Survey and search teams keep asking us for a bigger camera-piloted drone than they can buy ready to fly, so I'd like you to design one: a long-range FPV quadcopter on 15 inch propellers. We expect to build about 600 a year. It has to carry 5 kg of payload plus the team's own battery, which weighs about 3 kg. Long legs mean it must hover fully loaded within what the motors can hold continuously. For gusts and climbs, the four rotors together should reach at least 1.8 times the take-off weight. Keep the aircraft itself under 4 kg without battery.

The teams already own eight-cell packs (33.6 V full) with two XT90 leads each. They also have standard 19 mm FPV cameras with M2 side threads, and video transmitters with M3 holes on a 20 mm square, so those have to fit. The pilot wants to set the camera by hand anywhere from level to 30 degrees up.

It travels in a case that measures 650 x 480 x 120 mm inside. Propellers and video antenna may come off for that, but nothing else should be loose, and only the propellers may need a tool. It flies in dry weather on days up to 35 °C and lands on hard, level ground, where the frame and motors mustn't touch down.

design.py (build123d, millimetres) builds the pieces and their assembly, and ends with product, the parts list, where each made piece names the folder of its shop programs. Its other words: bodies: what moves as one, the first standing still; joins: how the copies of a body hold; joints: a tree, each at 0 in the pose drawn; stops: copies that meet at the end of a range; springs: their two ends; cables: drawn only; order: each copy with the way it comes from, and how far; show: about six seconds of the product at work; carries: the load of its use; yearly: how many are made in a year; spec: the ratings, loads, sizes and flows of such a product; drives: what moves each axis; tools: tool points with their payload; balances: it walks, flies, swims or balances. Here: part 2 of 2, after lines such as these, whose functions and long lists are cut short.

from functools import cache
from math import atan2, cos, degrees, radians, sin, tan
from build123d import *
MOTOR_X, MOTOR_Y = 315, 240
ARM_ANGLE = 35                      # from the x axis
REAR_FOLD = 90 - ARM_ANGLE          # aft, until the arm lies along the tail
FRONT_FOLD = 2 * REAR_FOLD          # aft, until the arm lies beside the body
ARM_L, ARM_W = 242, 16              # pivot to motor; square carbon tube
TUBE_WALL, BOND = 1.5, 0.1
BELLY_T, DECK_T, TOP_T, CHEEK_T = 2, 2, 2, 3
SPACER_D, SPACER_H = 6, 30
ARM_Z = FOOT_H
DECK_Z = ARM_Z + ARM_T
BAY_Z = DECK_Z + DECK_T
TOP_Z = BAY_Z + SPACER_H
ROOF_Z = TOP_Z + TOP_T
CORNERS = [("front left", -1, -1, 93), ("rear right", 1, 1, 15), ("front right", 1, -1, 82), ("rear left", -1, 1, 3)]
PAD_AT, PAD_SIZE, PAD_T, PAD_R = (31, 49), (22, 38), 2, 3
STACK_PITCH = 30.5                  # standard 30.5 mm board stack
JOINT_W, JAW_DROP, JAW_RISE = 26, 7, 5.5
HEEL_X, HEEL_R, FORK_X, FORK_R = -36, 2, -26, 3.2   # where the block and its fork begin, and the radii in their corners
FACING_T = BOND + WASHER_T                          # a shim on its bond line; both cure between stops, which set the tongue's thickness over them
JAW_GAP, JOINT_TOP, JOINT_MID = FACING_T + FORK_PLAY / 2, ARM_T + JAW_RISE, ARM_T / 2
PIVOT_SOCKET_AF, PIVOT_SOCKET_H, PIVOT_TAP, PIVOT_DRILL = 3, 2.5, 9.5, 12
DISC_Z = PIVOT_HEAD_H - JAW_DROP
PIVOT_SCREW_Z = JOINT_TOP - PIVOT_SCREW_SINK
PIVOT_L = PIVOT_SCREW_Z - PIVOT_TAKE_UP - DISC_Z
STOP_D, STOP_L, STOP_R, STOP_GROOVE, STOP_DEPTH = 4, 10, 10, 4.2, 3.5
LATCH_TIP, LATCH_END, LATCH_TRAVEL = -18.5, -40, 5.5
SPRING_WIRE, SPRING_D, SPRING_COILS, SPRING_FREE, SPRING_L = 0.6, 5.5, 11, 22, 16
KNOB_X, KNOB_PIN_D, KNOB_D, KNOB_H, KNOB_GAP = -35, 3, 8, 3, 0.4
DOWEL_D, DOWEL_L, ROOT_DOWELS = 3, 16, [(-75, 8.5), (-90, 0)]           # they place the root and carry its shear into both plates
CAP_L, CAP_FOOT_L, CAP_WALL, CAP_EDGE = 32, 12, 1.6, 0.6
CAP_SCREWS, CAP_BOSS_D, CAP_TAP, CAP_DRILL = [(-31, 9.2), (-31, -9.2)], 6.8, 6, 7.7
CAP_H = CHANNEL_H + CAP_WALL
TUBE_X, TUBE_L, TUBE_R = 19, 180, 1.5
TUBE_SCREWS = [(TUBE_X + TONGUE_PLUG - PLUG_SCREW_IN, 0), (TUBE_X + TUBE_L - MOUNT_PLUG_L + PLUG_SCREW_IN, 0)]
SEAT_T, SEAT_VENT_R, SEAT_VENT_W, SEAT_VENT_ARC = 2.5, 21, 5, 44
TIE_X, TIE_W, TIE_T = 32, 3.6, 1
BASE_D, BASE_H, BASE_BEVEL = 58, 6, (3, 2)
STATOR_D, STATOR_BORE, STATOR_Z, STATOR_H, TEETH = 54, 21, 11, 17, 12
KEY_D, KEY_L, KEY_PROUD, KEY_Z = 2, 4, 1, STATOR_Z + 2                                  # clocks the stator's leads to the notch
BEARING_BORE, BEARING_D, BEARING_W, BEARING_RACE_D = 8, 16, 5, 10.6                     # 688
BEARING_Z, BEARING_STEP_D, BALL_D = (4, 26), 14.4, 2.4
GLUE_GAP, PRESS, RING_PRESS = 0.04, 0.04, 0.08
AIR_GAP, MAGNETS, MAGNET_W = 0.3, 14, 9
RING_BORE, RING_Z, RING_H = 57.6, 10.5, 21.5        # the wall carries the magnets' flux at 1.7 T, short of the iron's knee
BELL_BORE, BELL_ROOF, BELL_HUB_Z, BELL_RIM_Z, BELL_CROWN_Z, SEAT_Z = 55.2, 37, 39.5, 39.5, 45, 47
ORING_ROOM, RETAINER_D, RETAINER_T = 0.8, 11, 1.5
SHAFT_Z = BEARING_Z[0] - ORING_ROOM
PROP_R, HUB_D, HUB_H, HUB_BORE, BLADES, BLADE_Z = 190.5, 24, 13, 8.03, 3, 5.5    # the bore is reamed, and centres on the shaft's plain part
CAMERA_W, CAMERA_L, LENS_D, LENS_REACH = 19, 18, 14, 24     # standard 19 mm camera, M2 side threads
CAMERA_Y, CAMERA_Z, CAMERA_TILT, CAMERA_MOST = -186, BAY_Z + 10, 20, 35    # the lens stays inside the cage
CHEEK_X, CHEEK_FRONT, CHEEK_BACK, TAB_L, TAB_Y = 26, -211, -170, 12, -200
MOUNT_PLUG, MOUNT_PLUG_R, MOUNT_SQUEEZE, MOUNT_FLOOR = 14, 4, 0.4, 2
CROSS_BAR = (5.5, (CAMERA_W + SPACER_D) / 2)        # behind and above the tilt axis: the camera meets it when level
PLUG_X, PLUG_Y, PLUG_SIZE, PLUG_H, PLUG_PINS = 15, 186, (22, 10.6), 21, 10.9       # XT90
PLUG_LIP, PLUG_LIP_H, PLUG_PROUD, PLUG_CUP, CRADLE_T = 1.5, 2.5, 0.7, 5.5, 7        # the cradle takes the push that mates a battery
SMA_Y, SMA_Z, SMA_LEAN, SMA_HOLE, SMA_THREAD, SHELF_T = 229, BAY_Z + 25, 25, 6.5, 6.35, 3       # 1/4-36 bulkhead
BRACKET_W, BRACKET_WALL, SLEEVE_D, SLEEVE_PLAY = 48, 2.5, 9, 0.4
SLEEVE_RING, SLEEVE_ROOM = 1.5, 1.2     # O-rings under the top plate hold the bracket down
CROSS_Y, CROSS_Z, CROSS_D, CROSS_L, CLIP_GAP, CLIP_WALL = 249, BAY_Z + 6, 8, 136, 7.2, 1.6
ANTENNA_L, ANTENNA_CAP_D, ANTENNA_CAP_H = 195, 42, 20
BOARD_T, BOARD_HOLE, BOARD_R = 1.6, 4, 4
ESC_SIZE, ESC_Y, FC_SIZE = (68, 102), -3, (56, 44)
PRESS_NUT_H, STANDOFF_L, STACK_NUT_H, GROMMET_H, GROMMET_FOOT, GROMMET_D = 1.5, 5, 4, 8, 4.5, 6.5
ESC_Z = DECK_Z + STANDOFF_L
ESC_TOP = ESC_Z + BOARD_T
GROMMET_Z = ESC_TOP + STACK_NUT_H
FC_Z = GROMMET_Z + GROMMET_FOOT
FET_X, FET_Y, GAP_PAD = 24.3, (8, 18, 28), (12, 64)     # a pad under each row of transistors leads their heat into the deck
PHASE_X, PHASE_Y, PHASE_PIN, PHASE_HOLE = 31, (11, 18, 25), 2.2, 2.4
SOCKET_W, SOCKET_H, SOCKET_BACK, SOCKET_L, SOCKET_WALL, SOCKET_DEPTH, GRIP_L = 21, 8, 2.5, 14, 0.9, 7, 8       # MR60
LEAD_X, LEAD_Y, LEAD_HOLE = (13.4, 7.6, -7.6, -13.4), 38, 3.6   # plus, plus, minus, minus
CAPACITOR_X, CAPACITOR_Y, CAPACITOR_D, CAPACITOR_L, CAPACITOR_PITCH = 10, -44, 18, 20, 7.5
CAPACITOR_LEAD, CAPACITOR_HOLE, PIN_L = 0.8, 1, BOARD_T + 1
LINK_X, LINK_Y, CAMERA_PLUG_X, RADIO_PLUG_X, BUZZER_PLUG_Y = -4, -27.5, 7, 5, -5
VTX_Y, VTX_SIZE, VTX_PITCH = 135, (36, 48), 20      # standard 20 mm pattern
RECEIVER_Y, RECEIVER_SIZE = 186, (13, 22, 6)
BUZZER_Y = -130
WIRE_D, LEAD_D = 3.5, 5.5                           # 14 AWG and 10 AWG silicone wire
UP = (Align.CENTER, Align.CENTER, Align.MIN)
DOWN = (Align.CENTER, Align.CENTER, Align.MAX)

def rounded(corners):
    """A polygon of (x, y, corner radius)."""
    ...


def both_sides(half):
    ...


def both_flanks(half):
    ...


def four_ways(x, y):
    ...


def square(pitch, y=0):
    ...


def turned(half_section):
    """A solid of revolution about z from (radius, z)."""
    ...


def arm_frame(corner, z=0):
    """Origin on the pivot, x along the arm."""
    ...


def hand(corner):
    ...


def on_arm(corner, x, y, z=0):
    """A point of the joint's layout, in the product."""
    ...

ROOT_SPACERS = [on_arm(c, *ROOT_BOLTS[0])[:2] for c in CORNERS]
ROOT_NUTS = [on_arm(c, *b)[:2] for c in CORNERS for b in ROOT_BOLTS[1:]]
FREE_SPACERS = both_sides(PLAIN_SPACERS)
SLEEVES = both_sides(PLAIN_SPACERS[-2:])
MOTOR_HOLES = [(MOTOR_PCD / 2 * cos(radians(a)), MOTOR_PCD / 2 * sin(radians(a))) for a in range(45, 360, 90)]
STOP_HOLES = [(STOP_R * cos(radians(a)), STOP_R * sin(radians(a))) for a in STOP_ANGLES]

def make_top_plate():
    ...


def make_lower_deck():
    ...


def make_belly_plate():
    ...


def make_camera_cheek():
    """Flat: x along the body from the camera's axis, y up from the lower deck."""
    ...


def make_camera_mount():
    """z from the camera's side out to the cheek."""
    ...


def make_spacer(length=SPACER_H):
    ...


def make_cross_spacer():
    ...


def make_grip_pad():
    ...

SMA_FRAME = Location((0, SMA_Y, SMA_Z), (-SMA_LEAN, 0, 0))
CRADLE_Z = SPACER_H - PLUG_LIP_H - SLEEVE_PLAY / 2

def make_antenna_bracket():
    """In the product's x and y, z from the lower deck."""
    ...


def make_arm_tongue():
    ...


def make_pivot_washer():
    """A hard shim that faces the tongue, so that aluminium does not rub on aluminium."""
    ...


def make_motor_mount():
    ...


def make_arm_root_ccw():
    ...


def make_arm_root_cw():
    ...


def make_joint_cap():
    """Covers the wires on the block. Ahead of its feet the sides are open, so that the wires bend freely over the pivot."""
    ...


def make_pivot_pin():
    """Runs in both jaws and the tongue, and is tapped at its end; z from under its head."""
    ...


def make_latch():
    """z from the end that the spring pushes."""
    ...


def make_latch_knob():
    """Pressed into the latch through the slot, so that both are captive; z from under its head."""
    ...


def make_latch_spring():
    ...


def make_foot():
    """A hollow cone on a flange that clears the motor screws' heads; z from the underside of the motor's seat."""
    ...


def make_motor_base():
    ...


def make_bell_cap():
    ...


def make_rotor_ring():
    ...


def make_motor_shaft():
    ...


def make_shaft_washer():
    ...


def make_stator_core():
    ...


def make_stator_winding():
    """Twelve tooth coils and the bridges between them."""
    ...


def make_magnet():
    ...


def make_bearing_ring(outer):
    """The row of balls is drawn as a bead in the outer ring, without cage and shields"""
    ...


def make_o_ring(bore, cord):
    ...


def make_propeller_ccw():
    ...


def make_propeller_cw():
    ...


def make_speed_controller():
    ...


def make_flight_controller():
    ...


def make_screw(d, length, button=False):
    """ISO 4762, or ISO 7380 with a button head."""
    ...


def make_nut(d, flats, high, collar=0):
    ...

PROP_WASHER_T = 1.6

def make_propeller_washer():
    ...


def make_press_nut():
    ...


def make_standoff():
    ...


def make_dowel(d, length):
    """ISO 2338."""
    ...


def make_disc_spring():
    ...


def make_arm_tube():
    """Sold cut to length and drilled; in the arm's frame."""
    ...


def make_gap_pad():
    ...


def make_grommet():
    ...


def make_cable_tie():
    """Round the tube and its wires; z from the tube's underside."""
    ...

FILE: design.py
def make_camera():
    """The lens looks along -y; origin on the tilt axis."""
    with BuildPart() as part:
        Box(CAMERA_W, CAMERA_L, CAMERA_W)
        fillet(part.edges().filter_by(Axis.X), 3)
        r = LENS_D / 2
        with Locations(Location((0, 0, 0), (90, 0, 0))):
            add(turned([(0, 0), (r - 1, 0), (r - 1, 16), (r, 17), (r, LENS_REACH - 0.5), (r - 0.5, LENS_REACH), (r - 2, LENS_REACH), (r - 3, LENS_REACH - 1.5), (0, LENS_REACH - 0.5)]))
        for s in (1, -1):
            with Locations(Plane.YZ.offset(s * CAMERA_W / 2)):
                Cylinder(1, 8, mode=Mode.SUBTRACT)
    return part.part


PLUG_TOP = SPACER_H - CRADLE_Z + TOP_T + PLUG_PROUD


def make_battery_plug():
    """z from the underside of its lip."""
    length, width, floor = *PLUG_SIZE, PLUG_TOP - 11
    with BuildPart() as part:
        with BuildSketch(Plane.XY.offset(PLUG_TOP)):
            RectangleRounded(length, width, 1.5)
        extrude(amount=-PLUG_H)
        with BuildSketch():
            RectangleRounded(length + 2 * PLUG_LIP, width + 2 * PLUG_LIP, 2)
        extrude(amount=PLUG_LIP_H)
        with BuildSketch(Plane.XY.offset(floor)):
            add(rounded(both_flanks([(1.2 - length / 2, width / 2 - 3.6, 0), (3.7 - length / 2, width / 2 - 1.1, 0), (length / 2 - 1.2, width / 2 - 1.1, 0)])))
        extrude(amount=PLUG_H, dir=(0, 0, 1), mode=Mode.SUBTRACT)
        with Locations(both_sides([(PLUG_PINS / 2, 0, PLUG_TOP - PLUG_H - PLUG_CUP)])):
            Cylinder(2.7, PLUG_CUP, align=UP)
            Cylinder(2.25, PLUG_CUP + PLUG_H - 1, align=UP)
    return part.part


def socket_section(wall=0):
    """Two cut corners key the plug; across y and z."""
    w, low, high = SOCKET_W / 2 - wall, wall, SOCKET_H - wall
    return Plane.YZ * rounded(both_sides([(w, low, 0), (w, high - 2, 0), (w - 2, high, 0)]))


def make_motor_socket():
    """Lies on the board, its mouth toward +x; origin over its middle pin."""
    mouth = SOCKET_L - SOCKET_BACK
    with BuildPart() as part:
        extrude(Pos(mouth, 0, 0) * socket_section(), amount=SOCKET_L, dir=(-1, 0, 0))
        extrude(Pos(mouth, 0, 0) * socket_section(SOCKET_WALL), amount=SOCKET_DEPTH, dir=(-1, 0, 0), mode=Mode.SUBTRACT)
        with Locations([(0, y - PHASE_Y[1]) for y in PHASE_Y]):
            Cylinder(PHASE_PIN / 2, PIN_L, align=DOWN)
    return part.part


def make_motor_plug():
    """Origin at the socket's mouth; its contacts are not drawn"""
    with BuildPart() as part:
        extrude(socket_section(), amount=GRIP_L, dir=(1, 0, 0))
        extrude(socket_section(SOCKET_WALL - PRESS / 2), amount=SOCKET_DEPTH, dir=(-1, 0, 0))
    return part.part


def make_capacitor():
    with BuildPart() as part:
        Cylinder(CAPACITOR_D / 2, CAPACITOR_L, align=UP)
        fillet(part.edges().filter_by(GeomType.CIRCLE), 1)
        with Locations(both_sides([(CAPACITOR_PITCH / 2, 0)])):
            Cylinder(CAPACITOR_LEAD / 2, PIN_L, align=DOWN)
    return part.part


def make_video_transmitter():
    with BuildPart() as part:
        with BuildSketch(Plane.XY.offset(2)):
            RectangleRounded(*VTX_SIZE, 3)
        extrude(amount=10)
        with Locations((0, 0, 8.5)):
            with GridLocations(4, 0, 8, 1):
                Box(2.4, VTX_SIZE[1], 4, align=UP, mode=Mode.SUBTRACT)
        with Locations(square(VTX_PITCH)):
            Cylinder(3, 2, align=UP)
            Cylinder(1.5, 6, align=UP, mode=Mode.SUBTRACT)
    return part.part


def make_receiver():
    with BuildPart() as part:
        Box(*RECEIVER_SIZE, align=UP)
        fillet(part.edges().group_by(Axis.Z)[-1], 1.5)
    return part.part


def make_buzzer():
    with BuildPart() as part:
        Box(14, 22, 4, align=UP)
        with Locations((0, -3, 4)):
            Cylinder(6, 7, align=UP)
        with Locations((0, -3, 11)):
            Hole(1, 2)
    return part.part


SMA_L, SMA_GRIP, SMA_TAIL = 11, 5, 8


def make_bulkhead():
    """z from the underside of the shelf."""
    with BuildPart() as part:
        with BuildSketch():
            RegularPolygon(4, 6, major_radius=False)
        extrude(amount=-2)
        Cylinder(SMA_THREAD / 2, SMA_L, align=UP)
        Cylinder(2, SMA_TAIL, align=DOWN)
    return part.part


def make_video_antenna():
    cap, r = ANTENNA_L - ANTENNA_CAP_H, ANTENNA_CAP_D / 2
    with BuildPart() as part:
        with Locations((0, 0, cap)):
            Cylinder(r, ANTENNA_CAP_H, align=UP)
        fillet(part.edges().filter_by(GeomType.CIRCLE), 4)
        add(turned([(0, 8), (4.2, 8), (4, 14), (2.7, 20), (2.7, cap - 13), (5, cap - 12), (5, cap - 8), (4, cap - 7), (4, cap - 3), (7, cap), (0, cap)]))
        with BuildSketch():
            RegularPolygon(4.5, 6, major_radius=False)
        extrude(amount=8)
        Cylinder(SMA_THREAD / 2, SMA_GRIP, align=UP, mode=Mode.SUBTRACT)
        with Locations((0, 0, ANTENNA_L)):
            Hole(4, 1)
    return part.part


CROSS_STEM = 10


def make_cross_antenna():
    end, body = CROSS_L / 2, BRACKET_W / 2 + 2
    half = [(CROSS_D / 2, body), (2.4, body + 3), (2.4, body + 5), (3.6, body + 6), (3.6, body + 10), (1.6, body + 13), (1.6, end - 20),
            (2.1, end - 19), (2.1, end - 1), (1.3, end), (0, end)]
    with BuildPart() as part:
        add(turned([*[(r, -z) for r, z in reversed(half)], *half]), rotation=(0, 90, 0))
        Cylinder(2.25, CROSS_STEM, rotation=(90, 0, 0), align=UP)
    return part.part


# ---- Places
FLIP = Location((0, 0, 0), (180, 0, 0))
CCW, CW = CORNERS[:2], CORNERS[2:]
CAMERA_FRAME = Location((0, CAMERA_Y, CAMERA_Z))
TUBE_Z = ARM_Z - TUBE_WALL - BOND


def joint_place(corner, x, y, z):
    return arm_frame(corner) * Location((x, hand(corner) * y, z))


def motor_place(corner, z=0, turn=0, x=0, y=0):
    return arm_frame(corner, DECK_Z) * Location((ARM_L + x, y, z), (0, 0, turn))


def latch_place(corner, x):
    """On the latch's axis, with z out along the arm."""
    return joint_place(corner, x, 0, ARM_Z + JOINT_MID) * Location((0, 0, 0), (0, 90, 0))


def knob_place(corner):
    return joint_place(corner, KNOB_X, JOINT_W / 2 + KNOB_GAP, ARM_Z + JOINT_MID) * Location((0, 0, 0), (90 * hand(corner), 0, 0))


def stop_holes(corner):
    return STOP_HOLES[:1] if corner[2] < 0 else STOP_HOLES[1:]


def socket_place(corner, x=0):
    return Location((corner[1] * (PHASE_X + x), corner[2] * PHASE_Y[1], ESC_TOP), (0, 0, 90 - 90 * corner[1]))


def propeller_place(corner):
    return Location((corner[1] * MOTOR_X, corner[2] * MOTOR_Y, DECK_Z + SEAT_Z), (0, 0, corner[3]))


def side_place(side, x, y=0, z=0):
    """From the camera's axis, with z outward."""
    return CAMERA_FRAME * Location((side * x, y, z), (0, side * 90, 0))


if __name__ == "__main__":
    root_ccw, root_cw, tongue, tube, motor_mount = make_arm_root_ccw(), make_arm_root_cw(), make_arm_tongue(), make_arm_tube(), make_motor_mount()
    cap, pivot_washer, pivot_pin, disc, foot, tie = make_joint_cap(), make_pivot_washer(), make_pivot_pin(), make_disc_spring(), make_foot(), make_cable_tie()
    latch, knob, spring = make_latch(), make_latch_knob(), make_latch_spring()
    dowel, stop_pin, key = make_dowel(DOWEL_D, DOWEL_L), make_dowel(STOP_D, STOP_L), make_dowel(KEY_D, KEY_L)
    base, core, winding, bell, ring = make_motor_base(), make_stator_core(), make_stator_winding(), make_bell_cap(), make_rotor_ring()
    shaft, magnet, shaft_washer = make_motor_shaft(), make_magnet(), make_shaft_washer()
    o_ring, sleeve_ring = make_o_ring(BEARING_BORE, 1), make_o_ring(SPACER_D, SLEEVE_RING)
    outer_ring, inner_ring = make_bearing_ring(outer=True), make_bearing_ring(outer=False)
    prop_washer, prop_nut, stack_nut = make_propeller_washer(), make_nut(8, 13, 6.8, 2.4), make_nut(3, 5.5, 2.4, 1.6)
    spacer, press_nut, standoff, grommet, pad = make_spacer(), make_press_nut(), make_standoff(), make_grommet(), make_grip_pad()
    cheek, mount, plug, capacitor = make_camera_cheek(), make_camera_mount(), make_battery_plug(), make_capacitor()
    gap_pad, motor_socket, motor_plug = make_gap_pad(), make_motor_socket(), make_motor_plug()
    m3x6, m3x8, m3x10, m3x20, m3x25 = (make_screw(3, length, button=True) for length in (6, 8, 10, 20, 25))
    m4x8, motor_screw, camera_screw = make_screw(4, 8, button=True), make_screw(4, 8), make_screw(2, 5)

    assembly = Compound(children=[
        Location((0, 0, DECK_Z)) * make_lower_deck(),  # Lower deck-1
        Location((0, 0, TOP_Z)) * make_top_plate(),  # Top plate-1
        Location((0, 0, ARM_Z - BELLY_T)) * make_belly_plate(),  # Belly plate-1
        *[Location((x, y, BAY_Z)) * spacer for x, y in FREE_SPACERS + ROOT_SPACERS],  # Spacer
        *[Location((x, y, BAY_Z)) * press_nut for x, y in ROOT_NUTS],  # Press nut
        *[Location((x, y, DECK_Z)) * standoff for x, y in square(STACK_PITCH)],  # Standoff
        *[Location((x, y, DECK_Z)) * FLIP * m3x8 for x, y in FREE_SPACERS],  # Deck screw
        *[Location((x, y, ROOF_Z)) * m3x8 for x, y in FREE_SPACERS + ROOT_SPACERS],  # Top screw
        *[Location((x, y, ARM_Z - BELLY_T)) * FLIP * m3x20 for x, y in ROOT_NUTS],  # Root bolt
        *[Location((x, y, ARM_Z - BELLY_T)) * FLIP * m3x25 for x, y in ROOT_SPACERS],  # Long root bolt
        *[Location((x, y, ROOF_Z)) * pad for x, y in four_ways(*PAD_AT)],  # Grip pad
        *[arm_frame(c, ARM_Z) * root_ccw for c in CCW],  # Arm root CCW
        *[arm_frame(c, ARM_Z) * root_cw for c in CW],  # Arm root CW
        *[joint_place(c, x, y, ARM_Z + JOINT_MID - DOWEL_L / 2) * dowel for c in CORNERS for x, y in ROOT_DOWELS],  # Root dowel
        *[arm_frame(c, ARM_Z) * tongue for c in CORNERS],  # Arm tongue
        *[arm_frame(c, ARM_Z) * tube for c in CORNERS],  # Arm tube
        *[arm_frame(c, ARM_Z) * motor_mount for c in CORNERS],  # Motor mount
        *[joint_place(c, x, y, TUBE_Z) * FLIP * m3x8 for c in CORNERS for x, y in TUBE_SCREWS],  # Tube screw
        *[arm_frame(c, z) * pivot_washer for c in CORNERS for z in (ARM_Z - FACING_T, DECK_Z + BOND)],  # Pivot washer
        *[arm_frame(c, ARM_Z + DISC_Z) * pivot_pin for c in CORNERS],  # Pivot pin
        *[arm_frame(c, ARM_Z + DISC_Z) * disc for c in CORNERS],  # Disc spring
        *[arm_frame(c, ARM_Z + PIVOT_SCREW_Z) * m4x8 for c in CORNERS],  # Pivot screw
        *[joint_place(c, x, y, ARM_Z - JAW_DROP) * stop_pin for c in CORNERS for x, y in stop_holes(c)],  # Stop pin
        *[latch_place(c, LATCH_END) * latch for c in CORNERS],  # Latch
        *[latch_place(c, LATCH_END - SPRING_L) * spring for c in CORNERS],  # Latch spring
        *[knob_place(c) * knob for c in CORNERS],  # Latch knob
        *[arm_frame(c, ARM_Z + JOINT_TOP) * cap for c in CORNERS],  # Joint cap
        *[joint_place(c, x, y, ARM_Z + JOINT_TOP + CAP_H) * m3x10 for c in CORNERS for x, y in CAP_SCREWS],  # Cap screw
        *[joint_place(c, TIE_X, 0, TUBE_Z) * tie for c in CORNERS],  # Cable tie
        *[motor_place(c, -SEAT_T) * foot for c in CORNERS],  # Foot
        *[motor_place(c, -SEAT_T, 0, x, y) * FLIP * motor_screw for c in CORNERS for x, y in MOTOR_HOLES],  # Motor screw
        *[motor_place(c) * base for c in CORNERS],  # Motor base
        *[motor_place(c, KEY_Z, x=STATOR_BORE / 2 + KEY_PROUD) * Location((0, 0, 0), (0, -90, 0)) * key for c in CORNERS],  # Stator key
        *[motor_place(c, STATOR_Z) * core for c in CORNERS],  # Stator core
        *[motor_place(c, STATOR_Z) * winding for c in CORNERS],  # Stator winding
        *[motor_place(c, z) * outer_ring for z in BEARING_Z for c in CORNERS],  # Bearing outer ring
        *[motor_place(c, z) * inner_ring for z in BEARING_Z for c in CORNERS],  # Bearing inner ring
        *[motor_place(c) * shaft for c in CORNERS],  # Motor shaft
        *[motor_place(c) * bell for c in CORNERS],  # Bell cap
        *[motor_place(c, RING_Z) * ring for c in CORNERS],  # Rotor ring
        *[motor_place(c, STATOR_Z, k * 360 / MAGNETS) * magnet for c in CORNERS for k in range(0, MAGNETS, 2)],  # North magnet
        *[motor_place(c, STATOR_Z, k * 360 / MAGNETS) * magnet for c in CORNERS for k in range(1, MAGNETS, 2)],  # South magnet
        *[motor_place(c, SHAFT_Z + ORING_ROOM / 2) * o_ring for c in CORNERS],  # O-ring
        *[motor_place(c, SHAFT_Z - RETAINER_T) * shaft_washer for c in CORNERS],  # Shaft washer
        *[motor_place(c, SHAFT_Z - RETAINER_T) * FLIP * m4x8 for c in CORNERS],  # Shaft screw
        *[propeller_place(c) * make_propeller_ccw() for c in CCW],  # Propeller CCW
        *[propeller_place(c) * make_propeller_cw() for c in CW],  # Propeller CW
        *[motor_place(c, SEAT_Z + HUB_H) * prop_washer for c in CORNERS],  # Propeller washer
        *[motor_place(c, SEAT_Z + HUB_H + PROP_WASHER_T) * prop_nut for c in CORNERS],  # Propeller nut
        *[Location((x, y, DECK_Z)) * FLIP * m3x25 for x, y in square(STACK_PITCH)],  # Stack screw
        *[Location((x, y, GROMMET_Z)) * grommet for x, y in square(STACK_PITCH)],  # Grommet
        *[Location((x, y, z)) * stack_nut for z in (ESC_TOP, GROMMET_Z + GROMMET_H) for x, y in square(STACK_PITCH)],  # Stack nut
        *[Location((s * FET_X, 0, BAY_Z)) * gap_pad for s in (1, -1)],  # Thermal pad
        Location((0, 0, ESC_Z)) * make_speed_controller(),  # Speed controller-1
        Location((0, 0, FC_Z)) * make_flight_controller(),  # Flight controller-1
        *[Location((s * CAPACITOR_X, CAPACITOR_Y, ESC_TOP)) * capacitor for s in (1, -1)],  # Capacitor
        *[socket_place(c) * motor_socket for c in CORNERS],  # Motor socket
        *[socket_place(c, SOCKET_L - SOCKET_BACK) * motor_plug for c in CORNERS],  # Motor plug
        Location((0, VTX_Y, BAY_Z)) * make_video_transmitter(),  # Video transmitter-1
        *[Location((x, y, DECK_Z)) * FLIP * m3x6 for x, y in square(VTX_PITCH, VTX_Y)],  # Transmitter screw
        Location((0, RECEIVER_Y, BAY_Z)) * make_receiver(),  # Receiver-1
        Location((0, BUZZER_Y, BAY_Z)) * make_buzzer(),  # Buzzer-1
        *[Location((x, CAMERA_Y, BAY_Z), (90, 90, 0)) * cheek for x in (CHEEK_X, -CHEEK_X - CHEEK_T)],  # Camera cheek
        side_place(1, -CHEEK_X, *CROSS_BAR) * make_cross_spacer(),  # Cross spacer-1
        *[side_place(s, CHEEK_X + CHEEK_T, *CROSS_BAR) * m3x8 for s in (1, -1)],  # Cheek screw
        *[side_place(s, CAMERA_W / 2) * mount for s in (1, -1)],  # Camera mount
        *[side_place(s, CAMERA_W / 2 + MOUNT_FLOOR) * camera_screw for s in (1, -1)],  # Camera screw
        CAMERA_FRAME * Location((0, 0, 0), (-CAMERA_TILT, 0, 0)) * make_camera(),  # Camera-1
        *[Location((s * PLUG_X, PLUG_Y, BAY_Z + CRADLE_Z)) * plug for s in (1, -1)],  # Battery plug
        *[Location((x, y, TOP_Z - SLEEVE_ROOM / 2)) * sleeve_ring for x, y in SLEEVES],  # Sleeve ring
        Location((0, 0, BAY_Z)) * make_antenna_bracket(),  # Antenna bracket-1
        SMA_FRAME * Location((0, 0, -SHELF_T)) * make_bulkhead(),  # Bulkhead-1
        SMA_FRAME * make_nut(SMA_THREAD, 8, 2),  # Bulkhead nut-1
        SMA_FRAME * Location((0, 0, SMA_L - SHELF_T - SMA_GRIP)) * make_video_antenna(),  # Video antenna-1
        Location((0, CROSS_Y, CROSS_Z)) * make_cross_antenna(),  # Cross antenna-1
    ])


# ---- Product
def copies(name, first, last):
    return [f"{name}-{n}" for n in range(first, last + 1)]


def share(name, n, each):
    """The copies that belong to corner n."""
    return copies(name, (n - 1) * each + 1, n * each)


def handed(name, n):
    return f"{name} CCW-{n}" if n <= 2 else f"{name} CW-{n - 2}"


def made(folder, material, finish, **more):
    return {"folder": folder, "material": material, "finish": finish, **more}


def locked(size):
    """A screw that is sold with a nylon patch on its thread."""
    return {"bought": f"{size} with thread lock patch", "finish": BLACK_STEEL}


def thread(male, d, pitch, start, end):
    return {"male": male, "d": d, "pitch": pitch, "from": list(start), "to": list(end)}


def put(names, way=None, travel=40, **more):
    step = {"put": [names] if isinstance(names, str) else names, **more}
    return {**step, "from": list(way), "travel": travel} if way else step


ABOVE, BELOW = (0, 0, 1), (0, 0, -1)
ALLOY, HARD_ALLOY, STAINLESS, ANODISED = "aluminium 6061-T6", "aluminium 7075-T6", "stainless steel 303", "black anodised"
BLACK_STEEL, SOFT_BLACK = "blackened steel", "black rubber"
STATOR = "wound stator 5417, 12 slots, 330 rpm/V, 33.6 V 48 A peak"
SMA_PITCH, SMA_UP = 0.706, (0, sin(radians(SMA_LEAN)), cos(radians(SMA_LEAN)))
RATED, PEAK, TOP_SPEED = 0.8, 1.4, 8500 * 6     # N m at 28 A and 48 A; degrees a second
THRUST = 60                                     # N a rotor at top speed; 33 at the rated torque, and 28 hover the full payload

pieces = {
    "Lower deck": made("lower_deck", HARD_ALLOY, ANODISED),
    "Top plate": made("top_plate", HARD_ALLOY, ANODISED),
    "Belly plate": made("belly_plate", HARD_ALLOY, ANODISED),
    "Camera cheek": made("camera_cheek", HARD_ALLOY, ANODISED),
    "Arm root CCW": made("arm_root_ccw", HARD_ALLOY, ANODISED),
    "Arm root CW": made("arm_root_cw", HARD_ALLOY, ANODISED),
    "Arm tongue": made("arm_tongue", HARD_ALLOY, ANODISED),
    "Motor mount": made("motor_mount", ALLOY, ANODISED),
    "Joint cap": made("joint_cap", "PA6-GF30", "#262626 plastic"),
    "Pivot pin": made("pivot_pin", "alloy steel 42CrMo4", "zinc steel", threads=[thread(False, 4, 0.7, (0, 0, PIVOT_L), (0, 0, round(PIVOT_L - PIVOT_TAP, 1)))]),
    "Pivot washer": made("pivot_washer", "stainless spring steel 301", "steel"),
    "Latch": made("latch", STAINLESS, "steel"),
    "Latch knob": made("latch_knob", HARD_ALLOY, ANODISED),
    "Latch spring": made("latch_spring", "stainless steel 304", "steel"),
    "Spacer": made("spacer", ALLOY, ANODISED),
    "Cross spacer": made("cross_spacer", ALLOY, ANODISED),
    "Motor base": made("motor_base", ALLOY, ANODISED),
    "Bell cap": made("bell_cap", ALLOY, ANODISED),
    "Rotor ring": made("rotor_ring", "mild steel S235", "#2a2a2a paint"),
    "Motor shaft": made("motor_shaft", "alloy steel 42CrMo4", "steel"),
    "Shaft washer": made("shaft_washer", "brass C260", "brass"),
    "Propeller CCW": made("propeller_ccw", "PA6-GF30", "#262626 plastic"),
    "Propeller CW": made("propeller_cw", "PA6-GF30", "#262626 plastic"),
    "Foot": made("foot", "TPU", SOFT_BLACK),
    "Camera mount": made("camera_mount", "TPU", SOFT_BLACK),
    "Grip pad": made("grip_pad", "rubber CR", SOFT_BLACK),
    "Antenna bracket": made("antenna_bracket", "PA12", "black plastic"),
    "Speed controller": made("speed_controller", "FR4", "black plastic"),
    "Flight controller": made("flight_controller", "FR4", "black plastic"),
    "Arm tube": {"bought": "carbon fibre square tube 16 x 16 x 1.5, wrapped at 0 and 45 degrees", "material": "carbon fibre", "finish": "#1e1e1e plastic", "grams": 24},
    "Stator core": {"bought": STATOR, "material": "electrical steel M270-35A", "finish": "dark grey paint", "grams": 146},
    "Stator winding": {"bought": STATOR, "material": "copper", "finish": "#7a2a18 paint", "grams": 66},
    "North magnet": {"bought": "arc magnet NdFeB N45SH 9 x 17 x 1.5, north inside", "finish": "nickel", "grams": 1.7},
    "South magnet": {"bought": "arc magnet NdFeB N45SH 9 x 17 x 1.5, south inside", "finish": "nickel", "grams": 1.7},
    "Bearing outer ring": {"bought": "BEARING 688"},
    "Bearing inner ring": {"bought": "BEARING 688"},
    "O-ring": {"bought": "ORING 8x1"},
    "Sleeve ring": {"bought": "ORING 6x1.5"},
    "Press nut": {"bought": "CLINCH M3"},       # the hardened grade, for hard sheet
    "Standoff": {"bought": "STANDOFF M3x5"},
    "Root dowel": {"bought": "ISO2338 3x16"},
    "Stop pin": {"bought": "ISO2338 4x10"},
    "Stator key": {"bought": "ISO2338 2x4"},
    "Disc spring": {"bought": "disc spring DIN 2093 A12.5", "material": "spring steel", "finish": BLACK_STEEL, "grams": 0.5},
    "Deck screw": locked("ISO7380 M3x8"),
    "Top screw": locked("ISO7380 M3x8"),
    "Cheek screw": locked("ISO7380 M3x8"),
    "Tube screw": locked("ISO7380 M3x8"),
    "Cap screw": locked("ISO7380 M3x10"),
    "Root bolt": locked("ISO7380 M3x20"),
    "Long root bolt": locked("ISO7380 M3x25"),
    "Stack screw": {"bought": "ISO7380 M3x25", "finish": BLACK_STEEL},
    "Transmitter screw": locked("ISO7380 M3x6"),
    "Shaft screw": locked("ISO7380 M4x8"),
    "Pivot screw": locked("ISO7380 M4x8"),
    "Motor screw": locked("ISO4762 M4x8"),
    "Camera screw": locked("ISO4762 M2x5"),
    "Stack nut": {"bought": "ISO10511 M3"},
    "Propeller nut": {"bought": "ISO7040 M8", "finish": BLACK_STEEL},
    "Propeller washer": {"bought": "ISO7089 M8", "finish": BLACK_STEEL},
    "Grommet": {"bought": "stack grommet M3 x 8", "material": "silicone", "finish": "#b01818 rubber", "grams": 0.2},
    "Thermal pad": {"bought": "thermal gap pad 5 W/mK, 12 x 64 x 3", "material": "silicone", "finish": "#7c8088 rubber", "grams": 7},
    "Cable tie": {"bought": "cable tie 3.6 x 100", "material": "PA6", "finish": "black plastic", "grams": 0.4, "flexible": True},
    "Capacitor": {"bought": "low-ESR electrolytic capacitor 1000 uF 50 V, 18 x 20", "finish": "#14183a plastic", "grams": 8},
    "Motor socket": {"bought": "MR60 three-pole board socket, 60 A", "material": "PA6", "finish": "black plastic", "grams": 4},
    "Motor plug": {"bought": "MR60 three-pole cable plug, 60 A", "material": "PA6", "finish": "black plastic", "grams": 3.5},
    "Camera": {"bought": "FPV camera 19 mm, 5-24 V 1 W", "finish": "black plastic", "grams": 9,
               "threads": [thread(False, 2, 0.4, (s * CAMERA_W / 2, 0, 0), (s * (CAMERA_W / 2 - 4), 0, 0)) for s in (1, -1)]},
    "Video transmitter": {"bought": "video transmitter 5.8 GHz with heat sink, 7-36 V 7 W", "material": ALLOY, "finish": ANODISED, "grams": 32,
                          "threads": [thread(False, 3, 0.5, (x, y, 0), (x, y, 6)) for x, y in square(VTX_PITCH)]},
    "Receiver": {"bought": "sleeved radio receiver 868/915 MHz on foam tape, 5 V 0.5 W", "finish": "black plastic", "grams": 2},
    "Buzzer": {"bought": "buzzer module on foam tape, 5 V 0.15 W", "finish": "black plastic", "grams": 3},
    "Battery plug": {"bought": "XT90 panel connector, battery supply, 33.6 V 90 A, 120 A for a minute", "material": "PA6", "finish": "#e8a020 plastic", "grams": 8},

    "Bulkhead": {"bought": "SMA bulkhead socket 1/4-36", "finish": "brass", "grams": 3, "threads": [thread(True, SMA_THREAD, SMA_PITCH, (0, 0, 0), (0, 0, SMA_L))]},
    "Bulkhead nut": {"bought": "SMA nut 1/4-36", "finish": "brass", "grams": 0.4, "threads": [thread(False, SMA_THREAD, SMA_PITCH, (0, 0, 0), (0, 0, 2))]},
    "Video antenna": {"bought": "5.8 GHz circular antenna, SMA, 195 mm", "finish": "black plastic", "grams": 24, "threads": [thread(False, SMA_THREAD, SMA_PITCH, (0, 0, 0), (0, 0, SMA_GRIP))]},
    "Cross antenna": {"bought": "T dipole antenna 868/915 MHz", "finish": SOFT_BLACK, "grams": 5},
}

bodies = {"frame": ["Lower deck-1"], "camera": ["Camera-1", *copies("Camera screw", 1, 2)]}
joins = [*[[insert, "Lower deck-1", "press"] for insert in copies("Press nut", 1, 8) + copies("Standoff", 1, 4)],
         *[[grip, "Top plate-1", "glue"] for grip in copies("Grip pad", 1, 4)],       # self-adhesive
         *[[gap, "Lower deck-1", "glue"] for gap in copies("Thermal pad", 1, 2)],      # self-adhesive
         *[[part, "Speed controller-1", "solder"] for part in copies("Capacitor", 1, 2) + copies("Motor socket", 1, 4)],
         *[[f"Camera mount-{n}", f"Camera cheek-{n}", "press"] for n in (1, 2)],
         ["Receiver-1", "Lower deck-1", "glue"], ["Buzzer-1", "Lower deck-1", "glue"],      # foam tape, which peels off
         ["Cross antenna-1", "Antenna bracket-1", "snap"]]
joints = [{"name": "camera tilt", "type": "hinge", "on": "frame", "moves": "camera", "at": [0, CAMERA_Y, CAMERA_Z], "axis": [-1, 0, 0],
           "range": [-CAMERA_TILT, CAMERA_MOST - CAMERA_TILT], "holds_by": ["Camera mount-1", "Camera-1"]}]
stops = [{"joint": "camera tilt", "at": -CAMERA_TILT, "between": ["Camera-1", "Cross spacer-1"]}]
FRONT, REAR = ([c for c in CORNERS if c[2] == end] for end in (-1, 1))


def each(joint, value, corners=CORNERS):
    return {f"{c[0]} {joint}": value for c in corners}


def parked(corners):
    """For folding, each propeller is turned by hand to where its blades pass the antenna and the other propellers."""
    blade = {-1: 115, 1: 65}        # from +x, at the front and the rear of the right side
    return {f"{c[0]} rotor": hand(c) * (90 + c[1] * (blade[c[2]] - 90) - c[3]) % (360 / BLADES) for c in corners}


def outward(corner, way=1):
    return way * corner[1] * cos(radians(ARM_ANGLE)), way * corner[2] * sin(radians(ARM_ANGLE)), 0


drives, springs, arm_steps, motor_steps, stop_pins = [], [], [], [], iter(copies("Stop pin", 1, 6))
for n, corner in enumerate(CORNERS, 1):
    name, spin, out, fold = corner[0], [0, 0, hand(corner)], outward(corner), FRONT_FOLD if corner in FRONT else REAR_FOLD
    one = {piece: f"{piece}-{n}" for piece in pieces}
    root, tongue, tube, mount = handed("Arm root", n), one["Arm tongue"], one["Arm tube"], one["Motor mount"]
    shims, dowels, pins = share("Pivot washer", n, 2), share("Root dowel", n, 2), [next(stop_pins) for _ in stop_holes(corner)]
    north, south = (share(f"{pole} magnet", n, MAGNETS // 2) for pole in ("North", "South"))
    outer, inner = ([f"Bearing {which} ring-{n + k}" for k in (0, 4)] for which in ("outer", "inner"))
    bodies[f"{name} latch"] = [one["Latch"], one["Latch knob"]]
    bodies[f"{name} arm"] = [tongue, tube, mount, *shims, *outer, *share("Tube screw", n, 2), *share("Motor screw", n, 4),
                             *(one[p] for p in ("Cable tie", "Foot", "Motor base", "Stator key", "Stator core", "Stator winding"))]
    bodies[f"{name} rotor"] = [handed("Propeller", n), *inner, *north, *south,
                               *(one[p] for p in ("Motor shaft", "Bell cap", "Rotor ring", "O-ring", "Shaft washer", "Shaft screw", "Propeller washer", "Propeller nut"))]
    joins += [*[[pin, root, "press"] for pin in dowels + pins], [one["Latch knob"], one["Latch"], "press"],
              *[[piece, tongue, "glue"] for piece in (tube, *shims)], [mount, tube, "glue"],        # toughened epoxy
              [one["Cable tie"], tube, "tie"], [one["Motor plug"], one["Motor socket"], "press"],
              [one["Stator key"], one["Motor base"], "press"], [one["Stator core"], one["Motor base"], "glue"], *[[o, one["Motor base"], "press"] for o in outer],
              [one["Motor shaft"], one["Bell cap"], "press"], [one["Bell cap"], one["Rotor ring"], "press"], *[[m, one["Rotor ring"], "glue"] for m in north + south],
              [one["Foot"], mount, "glue"]]     # adhesive film; the screws' heads in its holes take the shear
    # The rear arm of a side folds first. The latch holds an arm open; the disc spring's friction holds it folded.
    # The pivot screw is drawn up, with the pin held by its socket, until the arm folds with 1.5 N m; its patch keeps the setting.
    behind = [c for c in REAR if c[1] == corner[1] and c != corner]
    first = {**each("latch", LATCH_TRAVEL, [corner, *behind]), **parked([corner, *behind]), **each("fold", REAR_FOLD, behind)}
    joints += [{"name": f"{name} latch", "type": "slide", "on": "frame", "moves": f"{name} latch", "at": on_arm(corner, KNOB_X, 0, ARM_Z + JOINT_MID),
                "axis": outward(corner, -1), "range": [0, LATCH_TRAVEL]},
               {"name": f"{name} fold", "type": "hinge", "on": "frame", "moves": f"{name} arm", "at": on_arm(corner, 0, 0, ARM_Z + JOINT_MID), "axis": [0, 0, corner[1]],
                "range": [0, fold], "after": first, "holds_by": [one["Latch"], tongue]},
               {"name": f"{name} rotor", "type": "hinge", "on": f"{name} arm", "moves": f"{name} rotor", "at": on_arm(corner, ARM_L, 0, DECK_Z + SEAT_Z), "axis": spin}]
    stops += [{"joint": f"{name} latch", "at": 0, "between": [one["Latch"], tongue]}, {"joint": f"{name} latch", "at": LATCH_TRAVEL, "between": [one["Latch knob"], root]},
              {"joint": f"{name} fold", "at": 0, "between": [tongue, pins[-1]]}, {"joint": f"{name} fold", "at": fold, "between": [tongue, pins[0]]}]
    springs.append({"copy": one["Latch spring"], "from": ["frame", on_arm(corner, LATCH_END - SPRING_L, 0, ARM_Z + JOINT_MID)],
                    "to": [f"{name} latch", on_arm(corner, LATCH_END, 0, ARM_Z + JOINT_MID)]})
    drives.append({"joint": f"{name} rotor", "by": [one["Stator core"], north[0]], "rated": RATED, "peak": PEAK, "speed": TOP_SPEED, "brake": False})
    knob_side = (-hand(corner) * out[1], hand(corner) * out[0], 0)
    arm_steps += [
        {"group": f"{name} boom", "steps": [put(tongue), put(shims[0], BELOW, 10), put(shims[1], ABOVE, 10), put(tube, out, 35), put(mount, out, 30),
                                            put(share("Tube screw", n, 2), BELOW, 15)]},
        {"group": f"{name} pivot", "steps": [put(one["Pivot pin"]), put(one["Disc spring"], ABOVE, 25)]},
        {"group": f"{name} hinge", "steps": [put(root), put(dowels, ABOVE, 20), put(one["Latch spring"], out, 75), put(one["Latch"], out, 60), put(one["Latch knob"], knob_side, 20),
                                             put(f"@{name} boom", out, 40), put(f"@{name} pivot", BELOW, 30), put(one["Pivot screw"], ABOVE, 15), put(pins, BELOW, 15)]},
        put(f"@{name} hinge", BELOW, 30)]
    motor_steps += [
        {"group": f"{name} bell", "steps": [put(one["Bell cap"]), put(one["Motor shaft"], BELOW, 45), put(one["Rotor ring"], BELOW, 35), put(north, BELOW, 30), put(south, BELOW, 30)]},
        {"group": f"{name} motor", "steps": [put(one["Motor base"]), put(one["Stator key"], out, 25), put([outer[0], inner[0]], BELOW, 15), put([outer[1], inner[1]], ABOVE, 10),
                                             put([one["Stator core"], one["Stator winding"]], ABOVE, 25), put(f"@{name} bell", ABOVE, 35),
                                             put(one["O-ring"], BELOW, 10), put(one["Shaft washer"], BELOW, 10), put(one["Shaft screw"], BELOW, 15)]},
        put(f"@{name} motor", ABOVE, 20)]

order = [
    put("Lower deck-1"), put(copies("Press nut", 1, 8), ABOVE, 10), put(copies("Standoff", 1, 4), BELOW, 10), put(copies("Stack screw", 1, 4), BELOW, 30),
    *[step for n in range(1, len(FREE_SPACERS) + 1) for step in (put(f"Spacer-{n}", ABOVE, 10), put(f"Deck screw-{n}", BELOW, 15))],
    *arm_steps, put("Belly plate-1", BELOW, 20), put(copies("Root bolt", 1, 8) + copies("Long root bolt", 1, 4), BELOW, 30), put(copies("Spacer", 15, 18), ABOVE, 15),
    *motor_steps, put(copies("Foot", 1, 4), BELOW, 20), put(copies("Motor screw", 1, 16), BELOW, 30),
    {"group": "speed controller", "steps": [put("Speed controller-1"), put(copies("Motor socket", 1, 4) + copies("Capacitor", 1, 2), ABOVE, 10)]},
    put(copies("Thermal pad", 1, 2), ABOVE, 35), put("@speed controller", ABOVE, 35), put(copies("Stack nut", 1, 4), ABOVE, 25),
    *[put(f"Motor plug-{n}", (c[1], 0, 0), 40) for n, c in enumerate(CORNERS, 1)],
    put(copies("Joint cap", 1, 4), ABOVE, 10), put(copies("Cap screw", 1, 8), ABOVE, 15), put(copies("Cable tie", 1, 4), in_place="tied"),      # over the wires, which are laid in open
    {"group": "flight controller", "steps": [put("Flight controller-1"), put(copies("Grommet", 1, 4), BELOW, 10)]}, put("@flight controller", ABOVE, 25),
    put(copies("Stack nut", 5, 8), ABOVE, 15),
    put(["Video transmitter-1", "Receiver-1", "Buzzer-1"], ABOVE, 35), put(copies("Transmitter screw", 1, 4), BELOW, 15),
    {"group": "camera cage", "steps": [put("Camera-1"), put("Camera mount-1", (1, 0, 0), 10), put("Camera mount-2", (-1, 0, 0), 10),
                                       put("Camera screw-1", (1, 0, 0), 25), put("Camera screw-2", (-1, 0, 0), 25),
                                       put("Camera cheek-1", (1, 0, 0), 10), put("Cross spacer-1", ABOVE, 15), put("Camera cheek-2", (-1, 0, 0), 10),
                                       put("Cheek screw-1", (1, 0, 0), 15), put("Cheek screw-2", (-1, 0, 0), 15)]}, put("@camera cage", ABOVE, 40),
    {"group": "tail", "steps": [put("Antenna bracket-1"), put("Bulkhead-1", [-v for v in SMA_UP], 30), put("Bulkhead nut-1", SMA_UP, 12), put("Cross antenna-1", (0, 1, 0), 20)]},
    put("@tail", ABOVE, 35), put(copies("Sleeve ring", 1, 4), ABOVE, 10), put(copies("Battery plug", 1, 2), ABOVE, 30),
    {"group": "lid", "steps": [put("Top plate-1"), put(copies("Grip pad", 1, 4), ABOVE, 10)]},
    put("@lid", ABOVE, 25), put(copies("Top screw", 1, 18), ABOVE, 15), put("Video antenna-1", SMA_UP, 15),
    put([handed("Propeller", n) for n in range(1, 5)], ABOVE, 30), put(copies("Propeller washer", 1, 4), ABOVE, 15), put(copies("Propeller nut", 1, 4), ABOVE, 15),
]

# Supply and wiring
# - Battery rail, 29.6 V (33.6 V full), 60 A in hover with the full payload, 80 A at the motors' rating and 190 A peak: an eight-cell pack, not fitted,
#   always on both XT90 plugs (180 A together, 240 A for a minute); four 10 AWG leads, soldered to plugs and speed controller at the bench.
#   As on such aircraft there is no fuse or switch, and unplugging isolates.
# - Each motor, 28 A rated and 48 A peak: six 60 V transistors of its channel on the speed controller, an MR60 plug, three 14 AWG wires. No brake or encoder.
# - The speed controller loses about 30 W at the rating. The gap pads lead it into the deck, and so into roots and belly plate: about 50 K of rise.
# - Flight controller, 0.3 A from the battery rail: eight-way link, which also carries the four motor commands, current and telemetry.
# - 9 V, 0.9 A, from the flight controller: camera (three-way lead with video) and video transmitter (five-way lead with video, its return and control).
#   No 5 V plug has three or five ways, so none fits a 9 V socket.
# - 5 V, 0.3 A, from the flight controller: receiver (four-way lead, serial port) and buzzer (two-way lead, switched by a transistor).
# - 3.3 V, 0.25 A, on the flight controller: processor, motion sensor, barometer, log memory and the on-screen display, which lies in the video line.
# - Coaxial leads: transmitter to the bulkhead, receiver to the cross antenna.
# - Arming, the stop on loss of signal, the current limit and the low-voltage warning are firmware, which is not part of this design.
# - The leads of camera, transmitter, receiver and buzzer are each drawn as one cable, without their plugs
RED, BLACK = "#d01820 rubber", SOFT_BLACK
FORE, AFT = (0, -1, 0), (0, 1, 0)
FC_TOP, FC_SIDE, FC_EDGE = FC_Z + BOARD_T + 1, FC_SIZE[0] / 2, FC_SIZE[1] / 2
CUP_Z, LEAD_BEND = BAY_Z + CRADLE_Z + PLUG_TOP - PLUG_H - PLUG_CUP / 2, 19
CUP_X = [s * PLUG_X + t * PLUG_PINS / 2 for s in (1, -1) for t in (1, -1)]


def cable(d, finish, *stations):
    return {"d": d, "finish": finish, "through": [[s[2] if len(s) > 2 else "frame", list(s[0]), list(s[1])] for s in stations]}


def motor_wire(corner, k):
    """Lies over the pivot, free from the cap's feet to the tie: folding only slackens it."""
    name, sx, sy, _ = corner
    out, arm, y, lying = outward(corner), f"{name} arm", (k - 1) * WIRE_D, WIRE_D / 2 + 0.1
    back, level = PHASE_X + SOCKET_L - SOCKET_BACK + GRIP_L, ESC_TOP + SOCKET_H / 2
    turn = 4 * WIRE_D + (2 - k) * (WIRE_D + 0.1)
    return cable(WIRE_D, BLACK, ((sx * back, sy * PHASE_Y[k], level), (sx, 0, 0)), ((sx * (back + turn), sy * (PHASE_Y[k] + turn), level), (0, sy, 0)),
                 *[(on_arm(corner, x, y, ARM_Z + JOINT_TOP + lying), out) for x in (HEEL_X - 4, HEEL_X + CAP_FOOT_L)],
                 (on_arm(corner, TUBE_X + 1, y, ARM_Z + JOINT_TOP + lying - 1), (*out[:2], -0.22), arm),
                 *[(on_arm(corner, x, y, TUBE_Z + ARM_W + lying), out, arm) for x in (TIE_X, ARM_L / 2, TUBE_X + TUBE_L)],
                 (on_arm(corner, ARM_L - 19, y, DECK_Z + STATOR_Z - 3.5), (*out[:2], 0.9), arm))


def battery_lead(colour, x, *stations):
    """Ends upright in its hole in the speed controller."""
    return cable(LEAD_D, colour, *stations, ((x, LEAD_Y + LEAD_BEND, ESC_TOP + LEAD_BEND), FORE), ((x, LEAD_Y, ESC_TOP), BELOW))


cables = [
    *[motor_wire(c, k) for c in CORNERS for k in range(3)],
    battery_lead(RED, LEAD_X[0], ((CUP_X[0] + 2, PLUG_Y, CUP_Z), (1, 0, 0)), ((47, 160, 50), (0.1, -1, 0.2)), ((47, 130, 55), (-0.2, -1, 0.1)), ((23, 87, 57), (-0.5, -1, 0))),
    battery_lead(BLACK, LEAD_X[2], ((CUP_X[1] + 1, PLUG_Y - 2, CUP_Z - 1), (1, -1, -0.1)), ((25, 177, 39.5), (1, -0.3, 0)), ((48, 155, 41), (0.2, -1, 0.1)), ((46, 128, 44), (-0.35, -1, 0)),
                 ((14, 96, 45), (-0.9, -1, 0.1))),
    battery_lead(RED, LEAD_X[1], ((CUP_X[2], PLUG_Y - 2, CUP_Z), (0, -1, 0.2)), ((-9, 155, 50), (0, -1, 0.2)), ((-2, 95, 57), (0.2, -1, 0))),
    battery_lead(BLACK, LEAD_X[3], ((CUP_X[3], PLUG_Y - 2, CUP_Z), (0.4, -1, 0.2)), ((-15, 160, 49), (0, -1, 0.25)), ((-15, 110, 55), FORE)),
    *[cable(0.8, colour, ((x, LINK_Y, ESC_TOP), ABOVE), ((x, LINK_Y, FC_TOP - 5), ABOVE), ((x, -FC_EDGE, FC_TOP), AFT))
      for k, colour in enumerate([RED, BLACK] + 6 * ["white plastic"]) for x in [LINK_X - 3.5 + k]],
    cable(2, RED, ((CAMERA_PLUG_X, -FC_EDGE, FC_TOP), FORE), ((15, -31, FC_TOP), (1, -0.4, 0)), ((23, -44, FC_TOP), FORE), ((26, -87, 45), (0.15, -1, -0.1)),
          ((37, -125, 42), (0.1, -1, -0.1)), ((31, -148, 39), (-0.8, -1, 0)), ((10, -160, 38), (-1, -0.7, 0)), ((0, CAMERA_Y + 8.5, CAMERA_Z - 3), (0, -1, 0.36), "camera")),
    cable(2, BLACK, ((RADIO_PLUG_X, FC_EDGE, FC_TOP), AFT), ((1.5, 35, FC_TOP), AFT), ((2, 75, 39), (0, 1, -0.1)), ((RADIO_PLUG_X, VTX_Y - VTX_SIZE[1] / 2, BAY_Z + 5), AFT)),
    cable(2, BLACK, ((-RADIO_PLUG_X, FC_EDGE, FC_TOP), AFT), ((-1.5, 35, FC_TOP), AFT), ((-2, 70, 42), AFT), ((0, 120, 49), AFT), ((0, 155, 49), (0, 1, -0.2)),
          ((0, RECEIVER_Y - RECEIVER_SIZE[1] / 2, BAY_Z + 3), (0, 1, -0.7))),
    cable(1.5, BLACK, ((FC_SIDE, BUZZER_PLUG_Y, FC_TOP), (1, 0, 0)), ((36, -15, 51), FORE), ((22, -80, 41), (-0.4, -1, -0.2)), ((0, BUZZER_Y + 11, BAY_Z + 2), FORE)),
    cable(1.8, BLACK, ((-14.5, VTX_Y + VTX_SIZE[1] / 2, BAY_Z + 5), AFT), ((-14.5, 196, 36), AFT),
          (tuple((SMA_FRAME * Location((0, 0, -SHELF_T - SMA_TAIL))).position), SMA_UP)),
    cable(1.2, BLACK, ((0, RECEIVER_Y + RECEIVER_SIZE[1] / 2, BAY_Z + 3), AFT), ((0, 218, 36.5), AFT), ((0, CROSS_Y - CROSS_STEM, CROSS_Z), AFT)),
]

product = {
    "name": "15 inch long-range FPV quadcopter",
    "yearly": 600,
    "pieces": pieces, "bodies": bodies, "joins": joins, "joints": joints, "stops": stops, "springs": springs, "drives": drives, "cables": cables, "order": order,
    "balances": True,
    "tools": [{"on": "Top plate-1", "at": [0, 0, ROOF_Z + PAD_T], "payload_kg": 5}],
    "show": [{"move": {**each("latch", LATCH_TRAVEL), **parked(CORNERS)}, "seconds": 0.4},
             {"move": each("fold", REAR_FOLD, REAR), "seconds": 0.5},
             {"move": each("fold", FRONT_FOLD, FRONT), "seconds": 0.7},
             {"move": each("fold", 0, FRONT), "seconds": 0.7},
             {"move": each("fold", 0, REAR), "seconds": 0.5},
             {"move": {**each("latch", 0), "camera tilt": -CAMERA_TILT}, "seconds": 0.3},
             {"move": each("rotor", 360), "seconds": 0.8},
             {"move": {**each("rotor", 2520), "camera tilt": CAMERA_MOST - CAMERA_TILT}, "seconds": 2.6, "steady": True}],
    "carries": [{"on": ["Top plate-1"], "newtons": 80}],    # 3 kg of battery and 5 kg of payload
    "spec": {"grams": 3000,
             "volts": 33.6,
             "loads": [{"on": f"Motor base-{n}", "newtons": THRUST, "way": ABOVE, "at": on_arm(c, ARM_L, 0, DECK_Z + BASE_H)} for n, c in enumerate(CORNERS, 1)]},
}
